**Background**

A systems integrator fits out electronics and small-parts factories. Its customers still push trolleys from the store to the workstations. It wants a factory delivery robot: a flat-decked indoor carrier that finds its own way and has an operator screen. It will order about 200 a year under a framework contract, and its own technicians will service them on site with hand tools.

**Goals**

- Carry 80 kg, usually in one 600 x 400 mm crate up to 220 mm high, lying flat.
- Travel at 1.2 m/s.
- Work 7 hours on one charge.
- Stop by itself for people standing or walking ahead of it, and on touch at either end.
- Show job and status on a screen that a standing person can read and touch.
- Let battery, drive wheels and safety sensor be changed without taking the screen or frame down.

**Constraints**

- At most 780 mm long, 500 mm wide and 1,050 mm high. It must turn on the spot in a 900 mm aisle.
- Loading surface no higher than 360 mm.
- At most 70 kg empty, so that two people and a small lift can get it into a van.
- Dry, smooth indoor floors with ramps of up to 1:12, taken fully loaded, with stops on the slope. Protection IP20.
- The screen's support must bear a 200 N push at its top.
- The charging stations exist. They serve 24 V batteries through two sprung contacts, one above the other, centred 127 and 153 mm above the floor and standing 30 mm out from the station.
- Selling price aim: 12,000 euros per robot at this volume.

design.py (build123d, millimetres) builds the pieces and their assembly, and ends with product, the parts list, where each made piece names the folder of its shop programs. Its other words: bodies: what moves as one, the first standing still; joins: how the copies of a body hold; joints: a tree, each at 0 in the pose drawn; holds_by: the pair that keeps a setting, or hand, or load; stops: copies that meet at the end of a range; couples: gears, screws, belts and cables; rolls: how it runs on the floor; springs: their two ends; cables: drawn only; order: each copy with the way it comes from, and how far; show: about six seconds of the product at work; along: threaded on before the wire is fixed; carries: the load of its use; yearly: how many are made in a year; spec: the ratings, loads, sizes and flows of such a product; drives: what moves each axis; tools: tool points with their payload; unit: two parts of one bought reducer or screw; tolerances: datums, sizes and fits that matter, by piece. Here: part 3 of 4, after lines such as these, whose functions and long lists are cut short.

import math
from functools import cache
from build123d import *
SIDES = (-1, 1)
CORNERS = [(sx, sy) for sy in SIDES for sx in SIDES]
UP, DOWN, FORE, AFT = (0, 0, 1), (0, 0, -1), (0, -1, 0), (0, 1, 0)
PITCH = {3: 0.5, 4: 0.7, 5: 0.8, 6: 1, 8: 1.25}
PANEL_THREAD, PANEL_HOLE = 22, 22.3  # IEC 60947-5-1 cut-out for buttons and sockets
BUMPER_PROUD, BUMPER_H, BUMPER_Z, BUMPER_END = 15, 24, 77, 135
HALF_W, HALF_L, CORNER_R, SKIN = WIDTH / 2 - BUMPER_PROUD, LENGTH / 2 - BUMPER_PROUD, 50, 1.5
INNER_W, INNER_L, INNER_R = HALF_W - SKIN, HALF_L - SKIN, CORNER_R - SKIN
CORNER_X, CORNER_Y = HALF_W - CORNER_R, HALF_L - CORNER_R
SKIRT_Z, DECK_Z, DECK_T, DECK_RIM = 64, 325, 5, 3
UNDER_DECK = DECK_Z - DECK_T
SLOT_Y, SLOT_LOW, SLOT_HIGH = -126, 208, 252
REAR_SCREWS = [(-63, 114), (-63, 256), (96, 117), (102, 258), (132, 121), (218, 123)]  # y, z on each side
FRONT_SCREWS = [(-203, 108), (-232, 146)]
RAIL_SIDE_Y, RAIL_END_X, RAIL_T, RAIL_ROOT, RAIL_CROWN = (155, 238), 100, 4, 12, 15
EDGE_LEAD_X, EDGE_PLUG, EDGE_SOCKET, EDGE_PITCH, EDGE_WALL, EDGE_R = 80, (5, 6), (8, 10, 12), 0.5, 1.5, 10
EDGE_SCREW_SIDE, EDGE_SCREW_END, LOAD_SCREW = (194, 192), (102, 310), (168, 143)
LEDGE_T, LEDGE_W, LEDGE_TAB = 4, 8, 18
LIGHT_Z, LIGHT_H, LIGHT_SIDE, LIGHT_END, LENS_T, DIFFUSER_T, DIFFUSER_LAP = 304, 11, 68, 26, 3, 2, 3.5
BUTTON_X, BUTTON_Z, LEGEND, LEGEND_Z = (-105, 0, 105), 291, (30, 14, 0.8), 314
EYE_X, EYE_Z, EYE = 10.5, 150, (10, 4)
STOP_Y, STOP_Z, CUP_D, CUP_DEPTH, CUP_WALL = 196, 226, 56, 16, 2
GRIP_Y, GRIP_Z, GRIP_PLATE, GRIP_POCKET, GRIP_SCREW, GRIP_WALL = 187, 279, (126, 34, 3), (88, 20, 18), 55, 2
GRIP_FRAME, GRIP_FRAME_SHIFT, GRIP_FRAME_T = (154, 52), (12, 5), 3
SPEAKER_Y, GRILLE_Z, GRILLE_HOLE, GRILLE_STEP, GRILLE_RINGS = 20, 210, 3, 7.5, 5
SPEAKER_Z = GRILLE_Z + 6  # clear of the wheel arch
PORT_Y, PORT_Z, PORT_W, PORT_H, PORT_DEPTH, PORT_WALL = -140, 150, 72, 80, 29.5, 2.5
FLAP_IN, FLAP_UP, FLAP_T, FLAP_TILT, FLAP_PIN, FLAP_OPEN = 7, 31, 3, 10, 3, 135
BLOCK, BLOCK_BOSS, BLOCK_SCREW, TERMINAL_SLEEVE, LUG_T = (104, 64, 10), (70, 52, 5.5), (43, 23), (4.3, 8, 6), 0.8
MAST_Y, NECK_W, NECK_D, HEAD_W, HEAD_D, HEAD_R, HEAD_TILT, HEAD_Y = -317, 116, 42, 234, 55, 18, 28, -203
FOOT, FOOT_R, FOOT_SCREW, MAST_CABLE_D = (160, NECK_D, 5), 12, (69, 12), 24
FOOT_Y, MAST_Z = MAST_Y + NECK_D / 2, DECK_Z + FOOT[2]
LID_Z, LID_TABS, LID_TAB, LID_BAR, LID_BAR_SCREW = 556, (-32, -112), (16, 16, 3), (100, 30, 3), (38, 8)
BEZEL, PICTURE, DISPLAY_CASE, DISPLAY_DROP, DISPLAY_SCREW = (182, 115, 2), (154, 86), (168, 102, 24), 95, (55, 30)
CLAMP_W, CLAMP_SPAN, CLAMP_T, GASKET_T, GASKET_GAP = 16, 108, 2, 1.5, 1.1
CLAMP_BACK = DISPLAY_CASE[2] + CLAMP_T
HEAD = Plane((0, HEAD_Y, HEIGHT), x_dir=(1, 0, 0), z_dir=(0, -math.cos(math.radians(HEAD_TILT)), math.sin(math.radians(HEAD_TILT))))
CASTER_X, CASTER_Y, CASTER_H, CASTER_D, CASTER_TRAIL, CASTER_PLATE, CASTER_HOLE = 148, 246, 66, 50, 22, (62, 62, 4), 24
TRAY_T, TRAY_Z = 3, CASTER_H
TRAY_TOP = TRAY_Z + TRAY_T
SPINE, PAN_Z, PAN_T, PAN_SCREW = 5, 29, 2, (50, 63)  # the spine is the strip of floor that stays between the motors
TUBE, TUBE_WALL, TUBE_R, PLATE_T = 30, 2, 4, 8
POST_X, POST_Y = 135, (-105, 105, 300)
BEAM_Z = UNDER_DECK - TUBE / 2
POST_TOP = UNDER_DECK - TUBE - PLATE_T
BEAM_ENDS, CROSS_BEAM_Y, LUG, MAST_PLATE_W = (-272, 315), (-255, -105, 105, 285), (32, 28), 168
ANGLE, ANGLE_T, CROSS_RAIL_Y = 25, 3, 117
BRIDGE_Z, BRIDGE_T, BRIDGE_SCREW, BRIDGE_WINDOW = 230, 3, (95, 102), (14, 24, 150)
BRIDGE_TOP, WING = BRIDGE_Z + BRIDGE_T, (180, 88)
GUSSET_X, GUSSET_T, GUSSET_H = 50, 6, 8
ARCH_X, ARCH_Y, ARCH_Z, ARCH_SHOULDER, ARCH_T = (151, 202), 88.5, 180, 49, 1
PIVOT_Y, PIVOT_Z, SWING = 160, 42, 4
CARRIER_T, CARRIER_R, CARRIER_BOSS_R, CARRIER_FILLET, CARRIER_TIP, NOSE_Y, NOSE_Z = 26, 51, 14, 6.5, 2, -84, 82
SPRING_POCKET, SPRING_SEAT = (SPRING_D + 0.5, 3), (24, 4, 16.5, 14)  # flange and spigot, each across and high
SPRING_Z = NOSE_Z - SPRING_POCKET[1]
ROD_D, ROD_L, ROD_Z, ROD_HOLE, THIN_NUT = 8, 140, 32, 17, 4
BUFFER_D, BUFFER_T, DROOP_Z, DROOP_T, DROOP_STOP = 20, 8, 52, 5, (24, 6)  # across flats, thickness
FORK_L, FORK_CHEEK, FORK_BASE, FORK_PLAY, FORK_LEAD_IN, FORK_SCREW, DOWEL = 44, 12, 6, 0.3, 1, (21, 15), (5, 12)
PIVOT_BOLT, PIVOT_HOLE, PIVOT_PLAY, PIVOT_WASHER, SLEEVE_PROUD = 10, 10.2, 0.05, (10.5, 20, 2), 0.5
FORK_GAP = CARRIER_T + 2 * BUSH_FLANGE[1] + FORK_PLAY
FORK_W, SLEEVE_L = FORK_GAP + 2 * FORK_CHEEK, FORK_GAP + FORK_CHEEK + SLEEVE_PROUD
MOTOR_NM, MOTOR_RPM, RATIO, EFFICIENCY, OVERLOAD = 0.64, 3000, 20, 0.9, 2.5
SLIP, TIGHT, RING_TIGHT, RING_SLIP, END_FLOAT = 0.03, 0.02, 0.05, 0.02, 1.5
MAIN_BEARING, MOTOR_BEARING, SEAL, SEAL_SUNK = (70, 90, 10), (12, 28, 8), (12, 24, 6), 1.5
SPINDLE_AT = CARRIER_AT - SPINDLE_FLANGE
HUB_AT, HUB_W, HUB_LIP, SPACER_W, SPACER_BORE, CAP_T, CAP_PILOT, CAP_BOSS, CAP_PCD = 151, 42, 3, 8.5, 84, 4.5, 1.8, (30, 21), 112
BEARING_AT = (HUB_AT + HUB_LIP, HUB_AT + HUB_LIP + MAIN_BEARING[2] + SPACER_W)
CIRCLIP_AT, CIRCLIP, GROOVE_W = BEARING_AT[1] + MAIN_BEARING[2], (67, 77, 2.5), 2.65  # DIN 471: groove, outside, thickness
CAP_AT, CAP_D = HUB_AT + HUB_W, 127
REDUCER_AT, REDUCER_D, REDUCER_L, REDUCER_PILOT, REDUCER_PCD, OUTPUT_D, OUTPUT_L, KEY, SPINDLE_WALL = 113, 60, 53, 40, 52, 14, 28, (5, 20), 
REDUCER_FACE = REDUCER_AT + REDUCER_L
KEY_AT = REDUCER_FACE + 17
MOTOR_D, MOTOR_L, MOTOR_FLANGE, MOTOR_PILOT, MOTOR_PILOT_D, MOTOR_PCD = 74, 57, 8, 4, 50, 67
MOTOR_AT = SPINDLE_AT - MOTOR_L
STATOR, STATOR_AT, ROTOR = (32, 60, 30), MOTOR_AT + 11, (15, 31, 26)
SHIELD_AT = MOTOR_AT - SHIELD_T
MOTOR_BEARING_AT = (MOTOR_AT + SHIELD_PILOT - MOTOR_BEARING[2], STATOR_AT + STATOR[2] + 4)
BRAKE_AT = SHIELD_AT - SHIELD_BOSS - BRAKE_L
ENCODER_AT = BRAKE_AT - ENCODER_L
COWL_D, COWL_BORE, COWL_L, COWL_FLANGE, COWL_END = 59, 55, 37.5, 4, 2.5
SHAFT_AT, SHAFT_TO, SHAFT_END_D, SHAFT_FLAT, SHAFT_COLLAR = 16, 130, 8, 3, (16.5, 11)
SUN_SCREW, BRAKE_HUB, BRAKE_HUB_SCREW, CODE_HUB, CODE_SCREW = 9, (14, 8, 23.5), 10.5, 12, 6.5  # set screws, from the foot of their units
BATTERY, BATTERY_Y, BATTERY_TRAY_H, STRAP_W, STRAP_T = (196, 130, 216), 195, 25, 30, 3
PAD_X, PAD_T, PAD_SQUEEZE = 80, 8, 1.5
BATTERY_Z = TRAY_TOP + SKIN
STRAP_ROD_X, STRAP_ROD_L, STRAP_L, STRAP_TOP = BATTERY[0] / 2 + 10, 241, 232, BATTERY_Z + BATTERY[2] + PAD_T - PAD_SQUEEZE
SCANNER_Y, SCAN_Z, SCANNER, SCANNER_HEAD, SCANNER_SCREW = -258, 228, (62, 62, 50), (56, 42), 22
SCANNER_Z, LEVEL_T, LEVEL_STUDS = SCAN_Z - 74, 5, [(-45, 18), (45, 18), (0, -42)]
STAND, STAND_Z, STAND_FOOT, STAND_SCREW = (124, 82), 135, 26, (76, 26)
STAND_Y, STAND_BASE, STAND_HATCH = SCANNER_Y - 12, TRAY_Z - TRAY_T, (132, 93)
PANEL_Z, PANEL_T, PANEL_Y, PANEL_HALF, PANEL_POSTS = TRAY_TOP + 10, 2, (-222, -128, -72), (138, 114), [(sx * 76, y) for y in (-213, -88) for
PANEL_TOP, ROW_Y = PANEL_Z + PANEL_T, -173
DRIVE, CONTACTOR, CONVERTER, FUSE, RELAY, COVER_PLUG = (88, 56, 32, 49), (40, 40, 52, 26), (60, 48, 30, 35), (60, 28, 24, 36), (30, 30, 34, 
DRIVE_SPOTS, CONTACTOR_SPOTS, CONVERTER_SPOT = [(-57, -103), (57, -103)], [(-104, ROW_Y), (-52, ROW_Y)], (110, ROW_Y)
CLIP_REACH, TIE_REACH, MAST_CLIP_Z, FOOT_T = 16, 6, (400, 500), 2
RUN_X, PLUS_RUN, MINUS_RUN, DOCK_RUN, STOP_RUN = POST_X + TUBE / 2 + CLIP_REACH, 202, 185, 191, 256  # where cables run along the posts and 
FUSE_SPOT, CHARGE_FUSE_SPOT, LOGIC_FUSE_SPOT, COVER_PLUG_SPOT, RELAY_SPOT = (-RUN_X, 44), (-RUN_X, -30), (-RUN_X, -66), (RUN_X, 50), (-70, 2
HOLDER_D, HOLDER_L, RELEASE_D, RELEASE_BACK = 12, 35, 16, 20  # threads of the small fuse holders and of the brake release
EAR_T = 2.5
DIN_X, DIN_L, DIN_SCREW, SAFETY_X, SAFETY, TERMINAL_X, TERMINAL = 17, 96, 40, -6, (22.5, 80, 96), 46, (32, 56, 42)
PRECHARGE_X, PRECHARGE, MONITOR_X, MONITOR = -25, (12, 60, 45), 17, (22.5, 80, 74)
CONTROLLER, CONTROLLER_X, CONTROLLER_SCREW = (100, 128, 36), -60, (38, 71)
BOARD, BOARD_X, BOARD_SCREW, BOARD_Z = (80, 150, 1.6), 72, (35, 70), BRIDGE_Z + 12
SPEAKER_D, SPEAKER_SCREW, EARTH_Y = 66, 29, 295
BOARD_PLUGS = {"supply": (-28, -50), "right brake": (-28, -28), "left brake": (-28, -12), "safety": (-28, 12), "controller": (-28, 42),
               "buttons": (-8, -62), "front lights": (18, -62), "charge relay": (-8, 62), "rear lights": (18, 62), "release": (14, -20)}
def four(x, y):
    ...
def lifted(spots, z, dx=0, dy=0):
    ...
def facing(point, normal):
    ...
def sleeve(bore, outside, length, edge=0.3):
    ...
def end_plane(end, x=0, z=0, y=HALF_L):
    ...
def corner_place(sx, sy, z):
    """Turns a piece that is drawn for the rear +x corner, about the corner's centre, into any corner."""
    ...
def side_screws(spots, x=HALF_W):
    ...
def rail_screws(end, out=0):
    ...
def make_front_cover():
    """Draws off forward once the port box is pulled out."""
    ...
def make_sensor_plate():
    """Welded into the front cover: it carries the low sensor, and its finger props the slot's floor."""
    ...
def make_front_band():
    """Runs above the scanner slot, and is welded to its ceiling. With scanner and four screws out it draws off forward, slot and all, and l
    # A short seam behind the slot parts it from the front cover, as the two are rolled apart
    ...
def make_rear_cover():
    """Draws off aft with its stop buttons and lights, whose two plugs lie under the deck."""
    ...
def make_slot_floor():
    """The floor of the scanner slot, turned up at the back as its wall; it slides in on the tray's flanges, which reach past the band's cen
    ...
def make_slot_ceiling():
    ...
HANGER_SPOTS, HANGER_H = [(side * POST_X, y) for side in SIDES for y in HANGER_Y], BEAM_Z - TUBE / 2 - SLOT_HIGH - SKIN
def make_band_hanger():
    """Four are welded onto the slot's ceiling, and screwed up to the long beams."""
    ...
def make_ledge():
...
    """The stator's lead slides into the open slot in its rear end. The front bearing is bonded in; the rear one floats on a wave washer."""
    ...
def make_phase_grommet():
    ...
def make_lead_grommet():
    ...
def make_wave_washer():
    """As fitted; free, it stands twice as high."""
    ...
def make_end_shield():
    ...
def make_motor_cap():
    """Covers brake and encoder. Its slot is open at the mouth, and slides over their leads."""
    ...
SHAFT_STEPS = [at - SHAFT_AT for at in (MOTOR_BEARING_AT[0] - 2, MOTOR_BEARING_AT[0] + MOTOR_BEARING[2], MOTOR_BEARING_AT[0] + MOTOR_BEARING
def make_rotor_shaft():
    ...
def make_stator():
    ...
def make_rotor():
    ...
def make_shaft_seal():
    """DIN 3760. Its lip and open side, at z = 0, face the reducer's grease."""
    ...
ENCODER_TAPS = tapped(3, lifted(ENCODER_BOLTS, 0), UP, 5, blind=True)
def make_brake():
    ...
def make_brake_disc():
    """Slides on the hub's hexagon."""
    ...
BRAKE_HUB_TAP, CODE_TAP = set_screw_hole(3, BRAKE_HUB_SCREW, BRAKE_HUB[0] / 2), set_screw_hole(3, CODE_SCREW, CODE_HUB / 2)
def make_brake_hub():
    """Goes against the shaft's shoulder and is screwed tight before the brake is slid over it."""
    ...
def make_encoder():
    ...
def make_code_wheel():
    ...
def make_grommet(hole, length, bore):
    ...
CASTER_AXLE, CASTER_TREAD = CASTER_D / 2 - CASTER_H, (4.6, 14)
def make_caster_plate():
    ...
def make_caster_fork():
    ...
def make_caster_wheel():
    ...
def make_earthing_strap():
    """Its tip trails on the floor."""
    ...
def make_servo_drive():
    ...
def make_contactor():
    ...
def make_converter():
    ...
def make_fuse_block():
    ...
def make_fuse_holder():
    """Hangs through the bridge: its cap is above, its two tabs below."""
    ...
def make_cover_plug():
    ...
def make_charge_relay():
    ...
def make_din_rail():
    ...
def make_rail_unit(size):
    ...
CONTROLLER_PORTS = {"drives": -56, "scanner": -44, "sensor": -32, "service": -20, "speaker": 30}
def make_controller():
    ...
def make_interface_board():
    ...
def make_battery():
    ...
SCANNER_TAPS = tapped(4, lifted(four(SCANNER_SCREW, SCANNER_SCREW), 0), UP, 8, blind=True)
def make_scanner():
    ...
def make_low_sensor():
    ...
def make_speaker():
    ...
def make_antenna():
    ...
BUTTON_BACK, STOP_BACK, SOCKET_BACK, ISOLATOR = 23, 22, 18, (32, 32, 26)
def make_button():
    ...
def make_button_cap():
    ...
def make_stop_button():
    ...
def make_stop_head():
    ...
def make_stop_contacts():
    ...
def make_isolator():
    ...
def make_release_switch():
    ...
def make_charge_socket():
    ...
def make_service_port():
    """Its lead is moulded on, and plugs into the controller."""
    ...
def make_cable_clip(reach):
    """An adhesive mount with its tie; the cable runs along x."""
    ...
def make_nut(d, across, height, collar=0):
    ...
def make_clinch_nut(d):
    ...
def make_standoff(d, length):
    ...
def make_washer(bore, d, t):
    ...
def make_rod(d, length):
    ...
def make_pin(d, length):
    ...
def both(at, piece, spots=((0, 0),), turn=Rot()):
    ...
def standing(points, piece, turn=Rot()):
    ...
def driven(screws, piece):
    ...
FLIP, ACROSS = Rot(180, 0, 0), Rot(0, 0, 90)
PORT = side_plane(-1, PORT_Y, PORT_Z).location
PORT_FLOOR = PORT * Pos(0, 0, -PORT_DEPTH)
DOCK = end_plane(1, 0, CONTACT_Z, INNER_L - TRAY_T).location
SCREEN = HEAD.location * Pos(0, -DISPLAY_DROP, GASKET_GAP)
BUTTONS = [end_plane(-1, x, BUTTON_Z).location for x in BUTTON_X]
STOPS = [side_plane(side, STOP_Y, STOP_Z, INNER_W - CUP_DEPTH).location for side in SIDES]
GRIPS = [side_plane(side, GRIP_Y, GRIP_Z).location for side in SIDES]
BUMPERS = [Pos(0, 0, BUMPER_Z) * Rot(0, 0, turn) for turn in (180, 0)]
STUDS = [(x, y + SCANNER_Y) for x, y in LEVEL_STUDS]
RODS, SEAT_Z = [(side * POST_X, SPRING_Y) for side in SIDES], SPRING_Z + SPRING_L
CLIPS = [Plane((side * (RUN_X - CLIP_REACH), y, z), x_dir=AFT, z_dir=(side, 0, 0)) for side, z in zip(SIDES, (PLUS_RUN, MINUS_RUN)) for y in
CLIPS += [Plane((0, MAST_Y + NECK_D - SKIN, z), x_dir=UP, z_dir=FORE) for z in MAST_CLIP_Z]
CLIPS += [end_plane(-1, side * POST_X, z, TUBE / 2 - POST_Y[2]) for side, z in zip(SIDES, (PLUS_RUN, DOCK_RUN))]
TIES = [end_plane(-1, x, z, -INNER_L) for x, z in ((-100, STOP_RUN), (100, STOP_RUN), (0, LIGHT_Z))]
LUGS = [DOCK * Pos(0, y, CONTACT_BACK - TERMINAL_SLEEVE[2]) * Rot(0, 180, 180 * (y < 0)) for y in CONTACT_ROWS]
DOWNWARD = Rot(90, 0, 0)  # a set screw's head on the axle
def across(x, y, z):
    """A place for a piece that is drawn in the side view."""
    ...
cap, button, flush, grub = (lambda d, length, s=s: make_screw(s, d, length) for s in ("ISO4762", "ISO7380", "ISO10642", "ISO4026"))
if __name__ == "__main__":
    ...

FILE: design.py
    m3_lock, m4_lock, m5_lock, m10_lock = make_nut(3, 5.5, 2.4, 1.6), make_nut(4, 7, 3.2, 1.8), make_nut(5, 8, 4.7, 1.5), make_nut(PIVOT_BOLT, 16, 8.4, 3)
    m5_nut, panel_nut, m3_stud, flap_pin = make_nut(5, 8, 4.7), make_nut(PANEL_THREAD, 26, 3), make_pin(3, 12), make_pin(FLAP_PIN, 20)
    holder, clip, tie, grip_frame, ring_lug, gusset = make_fuse_holder(), make_cable_clip(CLIP_REACH), make_cable_clip(TIE_REACH), make_grip_frame(), make_ring_lug(), make_mast_gusset()
    carrier, fork, bush, phase_grommet, grommet = make_carrier(), make_pivot_fork(), make_pivot_bush(), make_phase_grommet(), make_lead_grommet()
    ledge, lens, diffuser, led_strip, legend = make_ledge(), make_lens(), make_diffuser(), make_led_strip(), make_legend_plate()
    cup, grip, rail, edge, contact, clamp, tab = make_stop_cup(), make_grip(), make_bumper_rail(), make_safety_edge(), make_charging_contact(), make_display_clamp(), make_lid_tab()
    cross_rail, lug, wheel, push, push_cap = make_cross_rail(), make_deck_lug(), make_caster_wheel(), make_button(), make_button_cap()
    stop, stop_head, stop_contacts, pivot_sleeve, spacer = make_stop_button(), make_stop_head(), make_stop_contacts(), make_pivot_sleeve(), turned(sleeve(*TERMINAL_SLEEVE))
    assembly = Compound(children=[
        Location() * make_tray(),  # Tray-1
        Location() * make_belly_pan(),  # Belly pan-1
        *standing(lifted(four(*PAN_SCREW), TRAY_Z - PAN_T), button(5, 8), FLIP),  # Pan screw
        Pos(0, BATTERY_Y, TRAY_TOP) * make_battery_tray(),  # Battery tray-1
        *standing(lifted(POST_SPOTS, TRAY_TOP), make_post()),  # Post
        *standing(lifted(POST_SPOTS, POST_TOP), make_post_cap()),  # Post cap
        *[Rot(0, 0, turn) * Pos(0, -CROSS_RAIL_Y, BRIDGE_Z) * Rot(-90, 0, 0) * cross_rail for turn in (0, 180)],  # Cross rail
        *standing([(side * sum(ARCH_X) / 2, 0, 0) for side in SIDES], make_wheel_arch()),  # Wheel arch
        *standing([(side * POST_X, 0, SPRING_BEAM_Z) for side in SIDES], make_spring_beam()),  # Spring beam
        *standing(lifted(CASTER_BOLTS, TRAY_TOP), make_clinch_nut(6)),  # M6 clinch nut
        *standing(lifted(UNDER_SPOTS, TRAY_TOP), make_clinch_nut(5)),  # M5 clinch nut
        *standing(lifted(STRAP_SPOTS, TRAY_Z) + lifted(four(*BRIDGE_SCREW), BRIDGE_Z - ANGLE_T), make_clinch_nut(5), FLIP),  # M5 clinch nut
        *driven([(Vector(point) - Vector(way) * TRAY_T, -Vector(way)) for point, way in COVER_NUTS + RAIL_NUTS], make_clinch_nut(4)),  # Flange nut
        *standing(lifted(PANEL_UNIT_SPOTS + DIN_SPOTS, PANEL_Z) + lifted(TRAY_UNIT_SPOTS, TRAY_Z) + lifted(BRIDGE_UNIT_SPOTS, BRIDGE_Z), make_clinch_nut(4), FLIP),  # Unit nut
        *driven([(point, (1, 0, 0)) for point in SIDE_STUDS] + [(point, AFT) for point in END_STUDS], m3_stud),  # Flange stud
        *driven([(point, FORE) for point in BLOCK_STUDS], make_pin(4, 20)),  # Block stud
        *standing(lifted(PANEL_POSTS, PANEL_TOP), make_standoff(4, PANEL_TOP - TRAY_TOP), FLIP),  # Plate standoff
        *standing(lifted(CASTER_SPOTS, CASTER_H), make_caster_plate()),  # Caster plate
        *standing(lifted(CASTER_SPOTS, CASTER_H), make_caster_fork()),  # Caster fork
        *[facing((x + side * CASTER_TREAD[0], y + CASTER_TRAIL, CASTER_D / 2), (side, 0, 0)) * wheel for x, y in CASTER_SPOTS for side in SIDES],  # Caster wheel
        *standing(lifted(CASTER_BOLTS, CASTER_H - CASTER_PLATE[2]), button(6, 12), FLIP),  # Caster screw
        Pos(0, EARTH_Y, TRAY_Z) * make_earthing_strap(),  # Earthing strap-1
        Pos(0, EARTH_Y, TRAY_Z - 2) * FLIP * button(5, 8),  # Earthing screw-1

        *standing([(side * POST_X, 0, SPRING_BEAM_Z - BUFFER_T) for side in SIDES], make_buffer()),  # Buffer
        *standing(lifted(RODS, ROD_Z + ROD_L), make_rod(ROD_D, ROD_L)),  # Spring rod
        *standing(lifted(RODS, SPRING_BEAM_Z + PLATE_T), make_nut(ROD_D, 13, 6.8)),  # Rod nut
        *standing([spot for k in (1, 0) for spot in lifted(RODS, SEAT_Z + SPRING_SEAT[1] + k * THIN_NUT)], make_nut(ROD_D, 13, THIN_NUT)),  # Preload nut
        *standing(lifted(RODS, SEAT_Z), make_spring_seat()),  # Spring seat
        *standing(lifted(RODS, SPRING_Z), make_wheel_spring()),  # Wheel spring
        *standing(lifted(RODS, DROOP_Z - DROOP_T), make_droop_buffer()),  # Droop buffer
        *standing(lifted(RODS, DROOP_Z - DROOP_T - DROOP_STOP[1]), make_droop_stop()),  # Droop stop
        *standing(lifted(RODS, DROOP_Z - DROOP_T - DROOP_STOP[1]), make_nut(ROD_D, 13, 6.8), FLIP),  # Droop nut
        *[Pos(side * POST_X, PIVOT_Y, PIVOT_Z) * Rot(0, 0, 180 * (side < 0)) * fork for side in SIDES],  # Pivot fork

        *standing(lifted(DOWEL_SPOTS, TRAY_Z - DOWEL_DEPTH), make_pin(*DOWEL)),  # Fork dowel
        *standing(lifted(FORK_BOLT_SPOTS, TRAY_TOP), cap(6, 12)),  # Fork screw
        *[across(side * POST_X - CARRIER_T / 2, 0, 0) * carrier for side in SIDES],  # Carrier
        *driven([((side * POST_X + way * CARRIER_T / 2, PIVOT_Y, PIVOT_Z), (way, 0, 0)) for side in SIDES for way in SIDES], bush),  # Pivot bush
        *driven(side_screws([(PIVOT_Y, PIVOT_Z)], POST_X - FORK_GAP / 2), pivot_sleeve),  # Pivot sleeve
        *driven(side_screws([(PIVOT_Y, PIVOT_Z)], POST_X + FORK_W / 2 + SLEEVE_PROUD), cap(PIVOT_BOLT, 70)),  # Pivot bolt
        *driven([((side * (POST_X - FORK_W / 2), PIVOT_Y, PIVOT_Z), (-side, 0, 0)) for side in SIDES], make_washer(*PIVOT_WASHER)),  # Pivot washer
        *driven([((side * (POST_X - FORK_W / 2 - PIVOT_WASHER[2]), PIVOT_Y, PIVOT_Z), (-side, 0, 0)) for side in SIDES], m10_lock),  # Pivot nut
        *both(SPINDLE_AT, make_spindle()),  # Spindle
        *both(REDUCER_AT, make_reducer_case()),  # Reducer case
        *both(REDUCER_AT, make_reducer_output()),  # Reducer output
        *both(REDUCER_AT, make_reducer_input()),  # Reducer input
        *both(REDUCER_AT + SUN_SCREW, grub(4, 5), [(0, -SHAFT_FLAT - 5)], DOWNWARD),  # Sun screw
        *both(REDUCER_FACE + SPINDLE_WALL, cap(5, 14), REDUCER_BOLTS),  # Reducer screw
        *both(KEY_AT, make_key(), [(OUTPUT_D / 2 - 3, 0)]),  # Key
        *[c for at in BEARING_AT for c in both(at, make_inner_ring(MAIN_BEARING, 76))],  # Wheel bearing inner ring
        *[c for at in BEARING_AT for c in both(at, make_outer_ring(MAIN_BEARING, 76, SPACER_BORE))],  # Wheel bearing outer ring
        *both(BEARING_AT[0] + MAIN_BEARING[2], make_inner_spacer()),  # Inner spacer
        *[c for at in BEARING_AT for c in both(at + MAIN_BEARING[2], make_outer_spacer())],  # Outer spacer
        *both(CIRCLIP_AT, make_circlip()),  # Circlip
        *both(HUB_AT, make_hub()),  # Hub
        *both(HUB_AT, make_tyre()),  # Tyre
        *both(CAP_AT, make_hub_cap()),  # Hub cap
        *both(CAP_AT + CAP_T, button(5, 14), CAP_BOLTS),  # Hub screw
        *both(MOTOR_AT, make_motor_housing()),  # Motor housing
        *both(SPINDLE_AT - MOTOR_FLANGE, cap(6, 30), FLANGE_BOLTS, FLIP),  # Flange screw
        *both(STATOR_AT, make_stator()),  # Stator
        *both(SHAFT_AT + SHAFT_STEPS[2], make_rotor()),  # Rotor
        *both(SHAFT_AT, make_rotor_shaft(), turn=Rot(0, 0, 180)),  # Rotor shaft
        *[c for at in MOTOR_BEARING_AT for c in both(at, make_inner_ring(MOTOR_BEARING, 17.1))],  # Motor bearing inner ring
        *[c for at in MOTOR_BEARING_AT for c in both(at, make_outer_ring(MOTOR_BEARING, 17.1, 23))],  # Motor bearing outer ring
        *both(SPINDLE_AT + MOTOR_PILOT - SEAL_SUNK, make_shaft_seal(), turn=FLIP),  # Shaft seal
        *both(MOTOR_BEARING_AT[0] - END_FLOAT, make_wave_washer()),  # Wave washer
        *both(SHIELD_AT, make_end_shield()),  # End shield
        *both(BRAKE_AT, make_brake_hub()),  # Brake hub
        *both(BRAKE_AT + BRAKE_HUB_SCREW, grub(3, 4), [(0, -SHAFT_FLAT - 4)], DOWNWARD),  # Brake hub screw
        *both(BRAKE_AT, make_brake()),  # Brake
        *both(BRAKE_AT, make_brake_disc()),  # Brake disc
        *both(BRAKE_AT, cap(3, 25), BRAKE_BOLTS, FLIP),  # Brake screw
        *both(ENCODER_AT, make_encoder()),  # Encoder
        *both(ENCODER_AT, make_code_wheel()),  # Code wheel
        *both(ENCODER_AT + CODE_SCREW, grub(3, 3), [(0, -SHAFT_FLAT - 3)], DOWNWARD),  # Code wheel screw
        *both(ENCODER_AT, cap(3, 12), ENCODER_BOLTS, FLIP),  # Encoder screw
        *both(SHIELD_AT, make_motor_cap()),  # Motor cap
        *both(SHIELD_AT - COWL_FLANGE, cap(3, 20), MOTOR_BOLTS, FLIP),  # Motor screw
        *both(STATOR_AT, phase_grommet, [(0, STATOR[1] / 2 + 0.3)], Rot(-90, 0, 0)),  # Phase grommet
        *both(SHIELD_AT, grommet, [(0, COWL_BORE / 2)], Rot(-90, 0, 0)),  # Lead grommet

        Pos(0, 0, PANEL_Z) * make_electrical_plate(),  # Electrical plate-1
        *standing(lifted(PANEL_POSTS, TRAY_Z), cap(4, 8), FLIP),  # Plate screw
        *standing(lifted(DRIVE_SPOTS, PANEL_TOP), make_servo_drive()),  # Servo drive
        *standing(lifted(CONTACTOR_SPOTS, PANEL_TOP), make_contactor(), ACROSS),  # Contactor
        Pos(*CONVERTER_SPOT, PANEL_TOP) * ACROSS * make_converter(),  # Converter-1
        Pos(DIN_X, ROW_Y, PANEL_TOP) * make_din_rail(),  # Top hat rail-1
        Pos(SAFETY_X, ROW_Y, PANEL_TOP) * make_rail_unit(SAFETY),  # Safety relay-1
        Pos(MONITOR_X, ROW_Y, PANEL_TOP) * make_rail_unit(MONITOR),  # Speed monitor-1
        Pos(TERMINAL_X, ROW_Y, PANEL_TOP) * make_rail_unit(TERMINAL),  # Terminal block-1
        Pos(PRECHARGE_X, ROW_Y, PANEL_TOP) * make_rail_unit(PRECHARGE),  # Precharge resistor-1
        Pos(*FUSE_SPOT, BRIDGE_TOP) * ACROSS * make_fuse_block(),  # Fuse block-1
        Pos(*CHARGE_FUSE_SPOT, BRIDGE_TOP) * holder,  # Charge fuse-1
        Pos(*LOGIC_FUSE_SPOT, BRIDGE_TOP) * holder,  # Logic fuse-1
        *standing(lifted([CHARGE_FUSE_SPOT, LOGIC_FUSE_SPOT], BRIDGE_Z), make_nut(HOLDER_D, 15, 3), FLIP),  # Fuse nut
        Pos(*COVER_PLUG_SPOT, BRIDGE_TOP) * ACROSS * make_cover_plug(),  # Cover plug-1
        *[at.location * clip for at in CLIPS],  # Cable clip
        *[at.location * tie for at in TIES],  # Tie mount
        Pos(*RELAY_SPOT, TRAY_TOP) * make_charge_relay(),  # Charge relay-1
        *standing(lifted(PANEL_UNIT_SPOTS, PANEL_TOP + FOOT_T) + lifted(DIN_SPOTS, PANEL_TOP + 1), button(4, 8)),  # Unit screw
        *standing(lifted(TRAY_UNIT_SPOTS, TRAY_TOP + FOOT_T) + lifted(BRIDGE_UNIT_SPOTS, BRIDGE_TOP + FOOT_T), button(4, 8)),  # Unit screw
        across(TRAY_T - INNER_W, SPEAKER_Y, SPEAKER_Z) * make_speaker(),  # Speaker-1
        *driven([((x + EAR_T, y, z), (1, 0, 0)) for x, y, z in SPEAKER_SCREWS], m3_lock),  # Speaker nut
        end_plane(1, 0, EYE_Z, -INNER_L).location * make_sensor_plate(),  # Sensor plate-1
        Pos(0, TRAY_T - INNER_L, EYE_Z) * Rot(-90, 0, 0) * make_low_sensor(),  # Low sensor-1
        *driven([((x, y + EAR_T, z), AFT) for x, y, z in SENSOR_SCREWS], m3_lock),  # Sensor nut
        Pos(0, STAND_Y, STAND_BASE) * make_scanner_stand(),  # Scanner stand-1
        *standing(lifted(STAND_SPOTS, STAND_BASE), button(5, 10), FLIP),  # Stand screw
        *standing(lifted(STUDS, STAND_Z), make_pin(5, 30)),  # Levelling stud
        *standing(lifted(STUDS, SCANNER_Z - LEVEL_T - 4.7) + lifted(STUDS, SCANNER_Z), m5_nut),  # Levelling nut
        Pos(0, SCANNER_Y, SCANNER_Z - LEVEL_T) * make_levelling_plate(),  # Levelling plate-1
        Pos(0, SCANNER_Y, SCANNER_Z) * make_scanner(),  # Scanner-1
        *standing(lifted(four(SCANNER_SCREW, SCANNER_SCREW), SCANNER_Z - LEVEL_T, 0, SCANNER_Y), cap(4, 10), FLIP),  # Scanner screw
        Pos(0, 0, BRIDGE_Z) * make_bridge(),  # Bridge-1
        Pos(BRIDGE_WINDOW[0], 0, BRIDGE_Z) * make_edge_trim(),  # Edge trim-1
        *standing(lifted(four(*BRIDGE_SCREW), BRIDGE_TOP), button(5, 10)),  # Bridge screw
        Pos(CONTROLLER_X, 0, BRIDGE_TOP) * make_controller(),  # Controller-1
        *standing(lifted(BOARD_SPOTS, BRIDGE_Z), make_standoff(3, 12)),  # Board standoff
        Pos(BOARD_X, 0, BOARD_Z) * make_interface_board(),  # Interface board-1
        *standing(lifted(BOARD_SPOTS, BOARD_Z + BOARD[2]), button(3, 6)),  # Board screw
        Pos(0, BATTERY_Y, BATTERY_Z) * make_battery(),  # Battery-1
        Pos(0, BATTERY_Y, STRAP_TOP) * make_battery_strap(),  # Battery strap-1
        *standing([(side * PAD_X, BATTERY_Y, STRAP_TOP - PAD_T) for side in SIDES], make_strap_pad()),  # Strap pad
        *standing(lifted(STRAP_SPOTS, TRAY_Z - 3 + STRAP_ROD_L), make_rod(5, STRAP_ROD_L)),  # Strap rod
        *standing(lifted(STRAP_SPOTS, TRAY_TOP), m5_nut),  # Jam nut
        *standing(lifted(STRAP_SPOTS, STRAP_TOP + STRAP_T), m5_lock),  # Strap nut

        Location() * make_front_cover(),  # Front cover-1
        Location() * make_front_band(),  # Front band-1
        Location() * make_rear_cover(),  # Rear cover-1
        Location() * make_slot_floor(),  # Slot floor-1
        Pos(0, 0, SLOT_HIGH) * make_slot_ceiling(),  # Slot ceiling-1
        *standing(lifted(HANGER_SPOTS, SLOT_HIGH + SKIN), make_band_hanger()),  # Band hanger
        *standing(lifted(HANGER_SPOTS, BEAM_Z - TUBE / 2 + TUBE_WALL), cap(5, 8)),  # Band screw
        *[corner_place(*c, UNDER_DECK - LEDGE_T / 2) * ledge for c in CORNERS],  # Ledge
        *[corner_place(*c, LIGHT_Z) * lens for c in CORNERS],  # Lens
        *[corner_place(*c, LIGHT_Z) * diffuser for c in CORNERS],  # Diffuser
        *[corner_place(*c, LIGHT_Z) * led_strip for c in CORNERS],  # LED strip
        *driven(side_screws(FRONT_SCREWS + REAR_SCREWS), button(4, 8)),  # Cover screw
        *[end_plane(-1, x, LEGEND_Z).location * legend for x in BUTTON_X],  # Legend plate
        BUTTONS[0] * push,  # Start button-1
        BUTTONS[0] * push_cap,  # Start button cap-1
        BUTTONS[1] * push,  # Reset button-1
        BUTTONS[1] * push_cap,  # Reset button cap-1
        BUTTONS[2] * push,  # Halt button-1
        BUTTONS[2] * push_cap,  # Halt button cap-1
        *[at * Pos(0, 0, -SKIN) * FLIP * panel_nut for at in BUTTONS],  # Panel nut
        facing(*ANTENNA_AT) * make_antenna(),  # Antenna-1
        facing(*ANTENNA_AT) * Pos(0, 0, -SKIN) * FLIP * make_nut(8, 13, 4),  # Antenna nut-1
        *[at * Pos(0, 0, CUP_DEPTH) * cup for at in STOPS],  # Stop cup
        *[at * stop for at in STOPS],  # Emergency stop
        *[at * stop_head for at in STOPS],  # Emergency stop head
        *[at * Pos(0, 0, -CUP_WALL) * FLIP * panel_nut for at in STOPS],  # Panel nut
        *[at * stop_contacts for at in STOPS],  # Stop contact block
        *[at * grip for at in GRIPS],  # Grip
        *[across(x, GRIP_Y, GRIP_Z) * grip_frame for x in (-INNER_W, INNER_W - GRIP_FRAME_T)],  # Grip frame
        *[at * Pos(s * GRIP_SCREW, 0, GRIP_PLATE[2]) * button(3, 8) for at in GRIPS for s in SIDES],  # Grip screw
        DOCK * make_contact_block(),  # Contact block-1
        *[DOCK * Pos(*spot, -BLOCK[2]) * FLIP * m4_lock for spot in four(*BLOCK_SCREW)],  # Block nut
        *[DOCK * Pos(0, y, CONTACT_BACK) * contact for y in CONTACT_ROWS],  # Charging contact
        *[DOCK * Pos(*spot, CONTACT_FACE) * flush(5, 25) for spot in CONTACT_SPOTS],  # Contact screw
        *[DOCK * Pos(*spot, -BLOCK[2]) * FLIP * m5_lock for spot in CONTACT_SPOTS],  # Contact nut
        *[at * FLIP * spacer for at in LUGS],  # Terminal sleeve
        *[at * ring_lug for at in LUGS],  # Ring lug
        *[at * Pos(0, 0, LUG_T) * cap(4, 12) for at in LUGS],  # Terminal screw
        PORT * Pos(0, 0, -SKIN - TRAY_T) * FLIP * make_port_plate(),  # Port plate-1
        PORT * make_port_box(),  # Port box-1
        PORT * Pos(FLAP_HINGE) * make_port_flap(),  # Port flap-1
        *[PORT * Pos(FLAP_HINGE) * facing((side * PORT_W / 2, 0, 0), (-side, 0, 0)) * flap_pin for side in SIDES],  # Flap pin
        *driven([((x + TRAY_T + SKIN, y, z), (1, 0, 0)) for x, y, z in PORT_STUDS], m3_lock),  # Port nut
        PORT_FLOOR * Pos(PORT_SPOTS["isolator"]) * make_isolator(),  # Isolator-1
        PORT_FLOOR * Pos(PORT_SPOTS["charge"]) * make_charge_socket(),  # Charge socket-1
        PORT_FLOOR * Pos(PORT_SPOTS["service"]) * make_service_port(),  # Service port-1
        PORT_FLOOR * Pos(PORT_SPOTS["isolator"]) * panel_nut,  # Panel nut
        *[PORT_FLOOR * Pos(*PORT_SPOTS[name], -SKIN) * FLIP * panel_nut for name in ("charge", "service")],  # Panel nut
        PORT_FLOOR * Pos(PORT_SPOTS["release"]) * make_release_switch(),  # Brake release-1
        PORT_FLOOR * Pos(*PORT_SPOTS["release"], -SKIN) * FLIP * make_nut(RELEASE_D, 19, 3),  # Release nut-1
        *[at * rail for at in BUMPERS],  # Bumper rail
        *driven(rail_screws(-1, RAIL_T) + rail_screws(1, RAIL_T), flush(4, 12)),  # Rail screw
        *driven([((end * EDGE_LEAD_X, end * (INNER_L - TRAY_T), BUMPER_Z), (0, -end, 0)) for end in SIDES], make_edge_socket()),  # Edge socket
        *[at * edge for at in BUMPERS],  # Safety edge

        *standing([(side * POST_X, 0, BEAM_Z) for side in SIDES], make_long_beam()),  # Long beam
        *standing([(0, y, BEAM_Z) for y in CROSS_BEAM_Y], make_cross_beam()),  # Cross beam
        *[Pos(x, y, UNDER_DECK - PLATE_T) * Rot(0, 0, 180 * (x < 0)) * lug for x, y in four(*LOAD_SCREW)],  # Deck lug
        Pos(0, FOOT_Y, UNDER_DECK - PLATE_T) * make_mast_plate(),  # Mast plate-1
        *[across(side * GUSSET_X, CROSS_BEAM_Y[0], BEAM_Z) * gusset for side in SIDES],  # Mast gusset
        *standing(lifted(POST_SPOTS, POST_TOP + PLATE_T + TUBE_WALL), cap(8, 12)),  # Beam screw
        Pos(0, 0, UNDER_DECK) * make_deck(),  # Deck-1
        *standing(lifted(EDGE_SCREWS, DECK_Z), flush(4, 10)),  # Deck edge screw
        *standing(lifted(four(*LOAD_SCREW), DECK_Z), flush(6, 16)),  # Deck screw

        Pos(0, 0, UNDER_DECK) * make_mast_pad(),  # Mast pad-1
        Pos(0, FOOT_Y, DECK_Z) * make_mast_foot(),  # Mast foot-1
        Pos(0, FOOT_Y, MAST_Z) * make_grommet(MAST_CABLE_D, FOOT[2] + DECK_T + PLATE_T, MAST_CABLE_D - 2),  # Mast grommet-1
        *standing(lifted(FOOT_SCREWS, MAST_Z), cap(6, 16)),  # Foot screw
        Location() * make_mast_rim(),  # Mast rim-1
        Location() * make_mast_front(),  # Mast front-1
        Location() * make_mast_back(),  # Mast back-1
        *[HEAD.location * Pos(side * LID_TAB_X, y, SKIN - HEAD_D) * tab for y in LID_TABS for side in SIDES],  # Lid tab
        end_plane(-1, 0, LID_Z, SKIN - MAST_Y - NECK_D).location * make_lid_bar(),  # Lid bar-1
        Location() * make_mast_lid(),  # Mast lid-1
        *driven(LID_SCREWS, button(3, 6)),  # Lid screw
        SCREEN * Pos(0, 0, -GASKET_GAP) * make_display_gasket(),  # Display gasket-1
        SCREEN * make_display(),  # Display-1
        SCREEN * make_display_glass(),  # Display glass-1
        *[SCREEN * Pos(side * DISPLAY_SCREW[0], 0) * clamp for side in SIDES],  # Display clamp
        *[SCREEN * Pos(*spot, -CLAMP_BACK) * FLIP * cap(4, 8) for spot in four(*DISPLAY_SCREW)],  # Clamp screw
    ])


# ---------------------------------------------------------------- Product
def c(name, first=1, last=None):
    return [f"{name}-{k}" for k in range(first, (last or first) + 1)]


def of(k, *names):
    """The copies that belong to drive module k (1 right, 2 left); a name may come with its count in each module."""
    return [copy for name, n in ((x, 1) if isinstance(x, str) else x for x in names) for copy in c(name, (k - 1) * n + 1, k * n)]


def put(copies, way=None, travel=60):
    return {"put": copies, "from": list(way), "travel": travel} if way else {"put": copies}


def group(name, *steps):
    return {"group": name, "steps": list(steps)}


def made(material, finish, **words):
    return {"material": material, "finish": finish, **words}


def bought(name, finish, material, grams, threads=(), **words):
    return {"bought": name, "finish": finish, "material": material, "grams": grams, **({"threads": list(threads)} if threads else {}), **words}


def thread(male, d, z0, z1, pitch=None):
    return {"male": male, "d": d, "pitch": pitch or PITCH[d], "from": [0, 0, z0], "to": [0, 0, z1]}


def taps(holes):
    return [{"male": False, "d": h["tap"], "pitch": PITCH[h["tap"]], "from": h["at"], "to": tuple(Vector(h["at"]) + Vector(h["along"]) * h["depth"])} for h in holes]


def wire(d, finish, *corners, end="frame"):
    """A cable through these corners, each rounded to a little over three diameters; its last stretch may lie on a moving body."""
    points, through = [Vector(p) for p in corners], []
    ways = [(b - a).normalized() for a, b in zip(points, points[1:])]
    for point, before, after in zip(points[1:], ways, ways[1:]):
        reach = 3.2 * d * math.tan(math.radians(before.get_angle(after)) / 2)
        through += [(point - before * reach, before), (point + after * reach, after)]
    through = [(points[0], ways[0]), *through, (points[-1], ways[-1])]
    return {"d": d, "finish": finish, "through": [[end if k == len(through) - 1 else "frame", [round(v, 2) for v in p], [round(v, 4) for v in way]] for k, (p, way) in enumerate(through)]}


def arch(d, finish, start, top, finish_at, end="frame"):
    """Up from one plug, across at this height, and down onto the other."""
    return wire(d, finish, start, (*start[:2], top), (*finish_at[:2], top), finish_at, end=end)


def plug(name, z=BOARD_Z + BOARD[2]):
    return BOARD_X + BOARD_PLUGS[name][0], BOARD_PLUGS[name][1], z


def light_wires(name, end, colour, s):
    """One core from the board to the left light, and on to the right one; s sets it beside the other core. The rear link lies along its cover, and comes off with it."""
    (x, y, z), run, near, far = plug(name), 180 + s, end * 220 + s, end * 232 + s
    half = [(CORNER_X - LIGHT_END + 0.5, INNER_L - DIFFUSER_T - 1.25, LIGHT_Z + s), (110, INNER_L - DIFFUSER_T - 1.25, LIGHT_Z + s), (60, INNER_L - TIE_REACH, LIGHT_Z + s)] if end > 0 else [
        (LED_X, far, LIGHT_Z), (180, far, LIGHT_Z), (180, far, 276)]
    return [wire(1.8, colour, (x + s, y, z), (x + s, y, 280 - s), (run, y, 280 - s), (run, near, 280 - s), (run, near, LIGHT_Z), (LED_X, near, LIGHT_Z)),
            wire(1.8, colour, *half, *[(-u, v, w) for u, v, w in half[::-1]])]


def in_head(*points):
    return [tuple(HEAD.from_local_coords(p)) for p in points]


def port(name, x=CONTROLLER_X + CONTROLLER[0] / 2 + 4, z=255):
    return x, CONTROLLER_PORTS[name], z


WHITE, GREY, BLACK = "#ececea paint", "dark grey paint", "#29272a paint"
DC01, S235, AL = "steel DC01", "mild steel S235", "aluminium 6061-T6"
RED_WIRE, BLACK_WIRE, SIGNAL, DATA, MOTOR_WIRE, STOP_WIRE = "red rubber", "black rubber", "grey rubber", "blue rubber", "orange rubber", "yellow rubber"
MODULES = [(1, -1, "right"), (2, 1, "left")]
CASTERS = list(enumerate(("front right", "front left", "rear right", "rear left"), 1))
FLAP_AT = tuple((PORT * Pos(FLAP_HINGE)).position)
DRIVE_TOP, STUD_TOP, COIL_TOP, CONVERTER_TOP = PANEL_TOP + DRIVE[2] + 8, PANEL_TOP + CONTACTOR[2] + 8, PANEL_TOP + CONTACTOR[2] + 4, PANEL_TOP + CONVERTER[2] + 6
SAFETY_TOP, MONITOR_TOP, TERMINAL_TOP, PRECHARGE_TOP = (PANEL_TOP + 2 + unit[2] for unit in (SAFETY, MONITOR, TERMINAL, PRECHARGE))
STUD_X = [x + side * 10 for x, _ in CONTACTOR_SPOTS for side in SIDES]
(CHARGE_Y, SOCKET_Z), (SERVICE_Y, _) = ((PORT_Y - u, PORT_Z + v) for u, v in (PORT_SPOTS["charge"], PORT_SPOTS["service"]))
ISOLATOR_TOP, SCANNER_BACK = PORT_Z + PORT_SPOTS["isolator"][1] + ISOLATOR[1] / 2, SCANNER_Y + SCANNER[1] / 2 + 4

FUSE_TOP, PLUG_TOP, RELAY_TOP, FUSE_TAB = BRIDGE_TOP + FUSE[2] + 8, BRIDGE_TOP + COVER_PLUG[2] + 8, TRAY_TOP + RELAY[2] + 6, PLUS_RUN + 14
POWER_Y, MOTOR_Y, POLE_X, LED_X = DRIVE_SPOTS[0][1] - 18, DRIVE_SPOTS[0][1] + 18, BATTERY[0] / 2 + 6, INNER_W - DIFFUSER_T - 2.5
MAST_RUN, REAR_RUN, SOCKET_Y = MAST_Y + NECK_D - SKIN - CLIP_REACH, POST_Y[2] - TUBE / 2 - CLIP_REACH, INNER_L - TRAY_T - EDGE_SOCKET[2]
DOCK_MINUS, DOCK_PLUS = (tuple((at * Pos(0, 15, 2.75)).position) for at in LUGS)
WHEEL_NM = round(MOTOR_NM * RATIO * EFFICIENCY, 1)
PUSHBUTTON = "lit pushbutton 22 mm 24 V, {}"
BEARING_6814, REDUCER, CASTER = "ball bearing 6814-2RS C3 70 x 90 x 10", "planetary reducer 60 mm, two stages, 20:1, 40 N m", "twin-wheel swivel castor 50 mm, 80 kg"
MOTOR, BRAKE, ENCODER = "frameless servo motor 60 mm 24 V 200 W 3000 rpm 12 A", "spring-applied brake 24 V 7 W 1 N m", "encoder 5 V, 512 lines with Hall tracks"
SCREEN_UNIT, STOP_UNIT = "touch display 7 inch 1024 x 600, 24 V 5 W", "emergency stop button 22 mm, 40 mm head, twist release"

MADE = {
    "Tray": made(S235, GREY), "Belly pan": made(S235, GREY), "Battery tray": made(DC01, GREY), "Post": made(S235, GREY), "Post cap": made(S235, GREY), "Cross rail": made(S235, GREY),
    "Long beam": made(S235, GREY), "Cross beam": made(S235, GREY), "Deck lug": made(S235, GREY), "Mast plate": made(S235, GREY),
    "Mast gusset": made(S235, GREY), "Wheel arch": made(DC01, GREY), "Spring beam": made(S235, GREY),
    "Bridge": made("aluminium 5052-H32", "aluminium"), "Port plate": made(DC01, "zinc steel"), "Electrical plate": made("galvanised steel DX51D", "zinc steel"), "Scanner stand": made(S235, "zinc steel"),
    "Levelling plate": made(AL, "aluminium"), "Battery strap": made(S235, "zinc steel"), "Strap pad": made("foam", "black rubber"),
    "Carrier": made(AL, "aluminium"), "Pivot sleeve": made("steel C45", "steel"), "Pivot fork": made(AL, "aluminium"), "Buffer": made("rubber NR", "black rubber"),
    "Wheel spring": made("spring steel", "blackened steel"), "Spring seat": made("acetal (POM)", "white plastic"), "Droop stop": made(S235, "zinc steel"), "Droop buffer": made("rubber NR", "black rubber"),
    "Tyre": made("rubber NR", "#1c1c1e rubber"), "Phase grommet": made("rubber EPDM", "black rubber"), "Lead grommet": made("rubber EPDM", "black rubber"),
    "Spindle": made("steel C45", "blackened steel"), "Hub": made(AL, "aluminium"), "Hub cap": made("aluminium 7075-T6", "black paint"), "Outer spacer": made(AL, "aluminium"), "Inner spacer": made(AL, "aluminium"),
    "Motor housing": made(AL, "aluminium"), "End shield": made(AL, "aluminium"), "Motor cap": made(AL, "aluminium"), "Rotor shaft": made("steel C45", "steel"),
    "Interface board": made("FR4", "green plastic"),
    "Front cover": made(DC01, WHITE), "Front band": made(DC01, WHITE), "Rear cover": made(DC01, WHITE), "Slot floor": made(DC01, WHITE), "Slot ceiling": made(DC01, WHITE), "Ledge": made(S235, WHITE), "Stop cup": made(S235, WHITE), "Grip frame": made(S235, WHITE),
    "Sensor plate": made(S235, WHITE), "Band hanger": made(S235, WHITE),
    "Lens": made("acrylic", "#ffa21a plastic"), "Diffuser": made("acrylic", "white plastic"), "Legend plate": made("acrylic", "#e0b020 plastic"),
    "Grip": made("PA12", "#f0eeea plastic"), "Port box": made("PA12", "#c9ccd0 plastic"), "Port flap": made("PA12", "#b4bac4 plastic"),
    "Contact block": made("acetal (POM)", "black plastic"), "Charging contact": made("copper", "silver"), "Bumper rail": made("aluminium 6063-T6", "aluminium"),
    "Deck": made("aluminium 5052-H32", BLACK), "Mast pad": made("aluminium 5052-H32", BLACK), "Mast foot": made(S235, WHITE), "Mast rim": made(DC01, WHITE), "Mast front": made(DC01, WHITE), "Mast back": made(DC01, WHITE),
    "Mast lid": made(DC01, WHITE), "Lid tab": made(S235, WHITE), "Lid bar": made(S235, WHITE), "Display clamp": made(DC01, "zinc steel"), "Display gasket": made("foam", "black rubber"),
}
STANDARD = {
    "CLINCH M6": ["M6 clinch nut"], "CLINCH M5": ["M5 clinch nut"], "CLINCH M4": ["Flange nut", "Unit nut"],
    "STANDOFF M4x12": ["Plate standoff"], "STANDOFF M3x12": ["Board standoff"], "STUD M5x30": ["Levelling stud"], "STUD M4x20": ["Block stud"], "STUD M3x12": ["Flange stud"], f"ROD M5x{STRAP_ROD_L}": ["Strap rod"],
    "ISO10511 M3": ["Speaker nut", "Sensor nut", "Port nut"], "ISO10511 M4": ["Block nut"], "ISO7040 M5": ["Contact nut", "Strap nut"], "ISO7040 M10": ["Pivot nut"],
    "ISO4032 M5": ["Levelling nut", "Jam nut"], "ISO4032 M8": ["Rod nut", "Droop nut"], "ISO4035 M8": ["Antenna nut", "Preload nut"], "ISO7089 M10": ["Pivot washer"],
    "ISO2338 3x20": ["Flap pin"], "ISO2338 5x12": ["Fork dowel"], f"ROD M{ROD_D}x{ROD_L}": ["Spring rod"],
    "ISO4026 M3x3": ["Code wheel screw"], "ISO4026 M3x4": ["Brake hub screw"], "ISO4026 M4x5": ["Sun screw"],
    "ISO4762 M3x12": ["Encoder screw"], "ISO4762 M3x20": ["Motor screw"], "ISO4762 M3x25": ["Brake screw"], "ISO4762 M4x8": ["Plate screw", "Clamp screw"], "ISO4762 M4x10": ["Scanner screw"],
    "ISO4762 M4x12": ["Terminal screw"], "ISO4762 M5x8": ["Band screw"], "ISO4762 M5x14": ["Reducer screw"], "ISO4762 M6x12": ["Fork screw"], "ISO4762 M6x30": ["Flange screw"], "ISO4762 M8x12": ["Beam screw"], "ISO4762 M10x70": ["Pivot bolt"],
    "ISO7380 M3x6": ["Board screw", "Lid screw"], "ISO7380 M3x8": ["Grip screw"], "ISO7380 M4x8": ["Unit screw"],
    "ISO7380 M5x8": ["Earthing screw", "Pan screw"], "ISO7380 M5x10": ["Stand screw", "Bridge screw"], "ISO7380 M5x14": ["Hub screw"], "ISO7380 M6x12": ["Caster screw"],
    "ISO10642 M4x12": ["Rail screw"], "ISO10642 M5x25": ["Contact screw"], "BEARING 6001": ["Motor bearing inner ring", "Motor bearing outer ring"],
}
BOUGHT = {
    "Cover screw": {"bought": "ISO7380 M4x8", "finish": "blackened steel"},
    **{name: {"bought": size, "finish": "zinc steel"} for name, size in (("Deck edge screw", "ISO10642 M4x10"), ("Deck screw", "ISO10642 M6x16"), ("Foot screw", "ISO4762 M6x16"))},
    "Caster plate": bought(CASTER, "zinc steel", "steel", 180), "Caster fork": bought(CASTER, "zinc steel", "steel", 130), "Caster wheel": bought(CASTER, "dark grey plastic", "PA6", 35),
    "Earthing strap": bought("antistatic earthing strap 20 x 2", "black rubber", "rubber", 6),
    "Reducer case": bought(REDUCER, "blackened steel", "steel", 560, taps(REDUCER_TAPS)), "Reducer output": bought(REDUCER, "steel", "steel", 280), "Reducer input": bought(REDUCER, "steel", "steel", 25, taps(SUN_TAP)),
    "Key": bought("parallel key DIN 6885 A 5 x 5 x 20", "steel", "steel", 4), "Circlip": bought("circlip DIN 471 70 x 2.5", "blackened steel", "spring steel", 22, flexible=True),
    "Wheel bearing inner ring": bought(BEARING_6814, "steel", "steel", 50), "Wheel bearing outer ring": bought(BEARING_6814, "steel", "steel", 85),
    "Pivot bush": bought("sintered bronze flanged bush 16 x 20 x 12, oil-filled", "bronze", "sintered bronze", 11),
    "Wave washer": bought("wave spring washer 23 x 27.6 for a 6001 bearing, 3 high when free, 50 N at 1.5", "blackened steel", "spring steel", 1),
    "Stator": bought(MOTOR, "copper", "steel", 360), "Rotor": bought(MOTOR, "blackened steel", "steel", 110), "Shaft seal": bought("lip seal 12 x 24 x 6 NBR", "black rubber", "rubber NBR", 4),
    "Brake": bought(BRAKE, "blackened steel", "steel", 250, taps(ENCODER_TAPS)), "Brake disc": bought(BRAKE, "steel", "steel", 12),
    "Brake hub": bought("hexagon brake hub 14 across, bore 8", "steel", "steel", 14, taps(BRAKE_HUB_TAP)),
    "Encoder": bought(ENCODER, "black plastic", "PBT-GF30", 12), "Code wheel": bought(ENCODER, "steel", "aluminium", 2, taps(CODE_TAP)),
    "Terminal sleeve": bought("spacer 4.3 x 8 x 6, tinned", "silver", "brass", 2), "Ring lug": bought("crimp ring terminal M4 for 4 mm2", "silver", "copper", 2),
    "Cable clip": bought("adhesive stand-off cable tie mount with tie", "white plastic", "PA6", 1), "Mast grommet": bought("cable bush 22 x 24 x 18", "black rubber", "rubber", 3),
    "Tie mount": bought("adhesive cable tie mount with tie", "white plastic", "PA6", 1), "Edge socket": bought("screw-in panel socket 2 pole, M8 x 0.5", "black plastic", "PA6", 2, [thread(True, EDGE_SOCKET[0], 0, -TRAY_T, EDGE_PITCH)]),
    "Cover plug": bought("plug and socket 4 pole 4 A, on feet", "black plastic", "PA6", 20),
    "Edge trim": bought("edge grommet strip for 3 mm sheet", "black rubber", "rubber", 5),
    "Servo drive": bought("servo drive 24 V 15 A, 35 A peak, CANopen, with plugs for power, 24 V logic, quick stop and safe torque off", "black paint", "aluminium", 280), "Contactor": bought("DC contactor 80 A with mirror contact, coil 24 V 3 W", "black plastic", "PBT-GF30", 190),
    "Converter": bought("DC converter 18-36 V to 24 V 100 W", "aluminium", "aluminium", 200), "Top hat rail": bought("DIN rail 35 x 7.5, 96 long", "zinc steel", "steel", 32),
    "Safety relay": bought("configurable safety relay 24 V 2 W with plug-in terminals: inputs for two stop channels, scanner, two 8k2 edges, speed monitor, inhibit and feedback; six timed outputs", "yellow plastic", "PA6", 190),
    "Speed monitor": bought("safe speed and direction monitor 24 V 2 W for two encoders, with their adapters; outputs for standstill, overspeed and field selection", "yellow plastic", "PA6", 130),
    "Terminal block": bought("0 V distribution terminal 6 mm2 41 A", "blue plastic", "PA6", 70),
    "Fuse block": bought("fuse holder with 40 A 32 V fuse", "black plastic", "PBT-GF30", 60), "Charge relay": bought("power relay 30 A, coil 24 V 1.5 W", "black plastic", "PBT-GF30", 40),
    **{f"{job} fuse": bought(f"panel fuse holder M12 with {amps} A 32 V fuse", "black plastic", "PBT-GF30", 15, [thread(True, HOLDER_D, 0, -HOLDER_L, 1)]) for job, amps in (("Charge", 20), ("Logic", 7.5))},
    "Fuse nut": bought("panel nut M12 x 1", "steel", "brass", 2, [thread(False, HOLDER_D, 0, 3, 1)]), "Precharge resistor": bought("rail-mounted power resistor 10 ohm 25 W", "aluminium", "aluminium", 40),
    "Brake release": bought("latching pushbutton 16 mm, 1 NO and 1 NC, 24 V 3 A", "yellow plastic", "PA6", 10, [thread(True, RELEASE_D, 0, -RELEASE_BACK, 1)]),
    "Release nut": bought("panel nut M16 x 1", "steel", "brass", 3, [thread(False, RELEASE_D, 0, 3, 1)]),
    "Speaker": bought("loudspeaker 66 mm 4 ohm 5 W", "black plastic", "steel", 90), "Low sensor": bought("time-of-flight distance sensor 5 V 0.5 W", "black plastic", "ABS", 12),
    "Scanner": bought("safety laser scanner 270 degrees 25 m 905 nm, 24 V 4 W, eight switched protective fields to 4 m, two safety outputs and Ethernet", "black plastic", "aluminium", 250, taps(SCANNER_TAPS)),
    "Controller": bought("navigation controller with gyroscope and Wi-Fi, 24 V 15 W", "#3a3f48 paint", "aluminium", 650),
    "Battery": bought("LiFePO4 battery 24 V 36 Ah 8S, with protection board, thermistor and CAN", "#2563b0 paint", "steel", 8400),
    "LED strip": bought("LED strip 24 V 1.5 W amber, adhesive", "white plastic", "silicone", 5),
    **{f"{job} button": bought(PUSHBUTTON.format(colour), "steel", "stainless steel", 25, [thread(True, PANEL_THREAD, 0, -BUTTON_BACK, 1)]) for job, colour in (("Start", "green"), ("Reset", "blue"), ("Halt", "red"))},
    **{f"{job} button cap": bought(PUSHBUTTON.format(colour), f"{shade} plastic", "PC", 2) for job, colour, shade in (("Start", "green", "#19b56b"), ("Reset", "blue", "#3f62e8"), ("Halt", "red", "#d42a2a"))},
    "Panel nut": bought("panel nut M22 x 1", "steel", "brass", 5, [thread(False, PANEL_THREAD, 0, 3, 1)]),
    "Antenna": bought("Wi-Fi puck antenna 2.4 and 5 GHz, M8 stud", "white plastic", "ABS", 15, [thread(True, 8, 0, -12)]),
    "Emergency stop": bought(STOP_UNIT, "grey plastic", "PA6", 25, [thread(True, PANEL_THREAD, 0, -STOP_BACK, 1)]), "Emergency stop head": bought(STOP_UNIT, "#d81e1e plastic", "PA6", 18),
    "Stop contact block": bought("clip-on contact block 2 NC 24 V 3 A", "black plastic", "PA6", 25),
    "Isolator": bought("battery isolator switch 50 A 32 V", "red plastic", "PA6", 60, [thread(True, PANEL_THREAD, -SKIN, 6, 1)]),
    "Charge socket": bought("female charge socket 3 pole 30 A, M22", "black plastic", "PA6", 25, [thread(True, PANEL_THREAD, 0, -SOCKET_BACK, 1)]),
    "Service port": bought("RJ45 panel socket M22 with moulded lead", "black plastic", "PA6", 12, [thread(True, PANEL_THREAD, 0, -SOCKET_BACK, 1)]),
    "Safety edge": bought("safety edge EPDM 24 x 15 with contact strip, 3 mm to switch and 5 mm overtravel, 8k2 end resistor and moulded plug", "#232124 rubber", "rubber EPDM", 210),
    "Display": bought(SCREEN_UNIT, "#1b1a1f plastic", "ABS", 380, taps(DISPLAY_HOLES)), "Display glass": bought(SCREEN_UNIT, "#55565a plastic", "glass", 60),
}


def module_steps(k, side, name):
    out, back = (side, 0, 0), (-side, 0, 0)
    bearing = lambda kind, row: c(f"{kind} bearing inner ring", k + 2 * row) + c(f"{kind} bearing outer ring", k + 2 * row)
    return [
        group(f"{name} rotor", put(of(k, "Rotor shaft")), put(of(k, "Rotor"), out), put(bearing("Motor", 0), back), put(bearing("Motor", 1), out)),
        group(f"{name} motor", put(of(k, "Motor housing")), put(of(k, "Stator"), back), put(of(k, "Phase grommet"), back), put([f"@{name} rotor"], back, 90), put(of(k, "Shaft seal"), out),
              put(of(k, "Wave washer"), back), put(of(k, "End shield"), back), put(of(k, "Brake hub"), back), put(of(k, "Brake hub screw"), DOWN),
              put(of(k, "Brake", "Brake disc"), back), put(of(k, ("Brake screw", 3)), back), put(of(k, "Encoder", "Code wheel"), back), put(of(k, ("Encoder screw", 2)), back), put(of(k, "Code wheel screw"), DOWN),
              put(of(k, "Motor cap"), back), put(of(k, ("Motor screw", 4)), back), put(of(k, "Lead grommet"), UP), put(of(k, "Reducer input"), out), put(of(k, "Sun screw"), DOWN)),
        group(f"{name} reducer", put(of(k, "Reducer case", "Reducer output")), put(of(k, "Key"), (0, side, 0))),
        group(f"{name} wheel", put(of(k, "Hub")), {"put": of(k, "Tyre"), "in_place": "poured"}, put(bearing("Wheel", 0), out), put(of(k, "Inner spacer", "Outer spacer"), out), put(bearing("Wheel", 1), out)),
        group(f"{name} module", put(of(k, "Carrier")), put(c("Pivot bush", 2 * k - 1), RIGHT), put(c("Pivot bush", 2 * k), LEFT),
              put(of(k, "Spindle"), back, 90), put([f"@{name} reducer"], back, 100), put(of(k, ("Reducer screw", 4)), out),
              put([f"@{name} motor"], back), put(of(k, ("Flange screw", 4)), back), put([f"@{name} wheel"], out), put(of(k, "Circlip"), out), put(c("Outer spacer", k + 2), out),
              put(of(k, "Hub cap"), out), put(of(k, ("Hub screw", 6)), out), put(of(k, "Wheel spring"), UP), put(of(k, "Spring seat"), UP)),
        put([f"@{name} module"], DOWN, 220), put(of(k, "Pivot sleeve"), out), put(of(k, "Pivot bolt"), out, 80), put(of(k, "Pivot washer"), back, 20), put(of(k, "Pivot nut"), back, 20),
        group(f"{name} droop stop", put(of(k, "Droop stop")), put(of(k, "Droop buffer"), UP)), put([f"@{name} droop stop"], DOWN), put(of(k, "Droop nut"), DOWN)]


def fork_steps(k, name):
    return [group(f"{name} pivot fork", put(of(k, "Pivot fork")), put(of(k, ("Fork dowel", 2)), UP)), put([f"@{name} pivot fork"], DOWN), put(of(k, ("Fork screw", 4)), UP)]


def caster_steps(k):
    return [put(of(k, "Caster plate", "Caster fork", ("Caster wheel", 2)), DOWN), put(of(k, ("Caster screw", 4)), DOWN, 20)]


def lights(first):
    """The three layers of the two lights of one cover, each from inside its corner but the lens."""
    return [put(c(piece, k), (way * sx, way * sy, 0), 30) for k, (sx, sy) in list(enumerate(CORNERS, 1))[first - 1:first + 1] for piece, way in (("Diffuser", -1), ("Lens", 1), ("LED strip", -1))]


def sideways(name, first, count, way=1, travel=60):
    """Copies on the right, then as many on the left, from outside (way 1) or inside."""
    return [put(c(name, first + n * count, first + (n + 1) * count - 1), (way * side, 0, 0), travel) for n, side in enumerate(SIDES)]


RIGHT, LEFT, SCREEN_WAY, BEHIND = (-1, 0, 0), (1, 0, 0), tuple(HEAD.z_dir), tuple(-HEAD.z_dir)
product = {
    "name": "Flat-deck factory delivery robot with screen mast",
    "yearly": 200,
    "pieces": {**{name: {"folder": name.lower().replace(" ", "_"), **piece} for name, piece in MADE.items()},
               **{name: {"bought": size} for size, names in STANDARD.items() for name in names}, **BOUGHT},
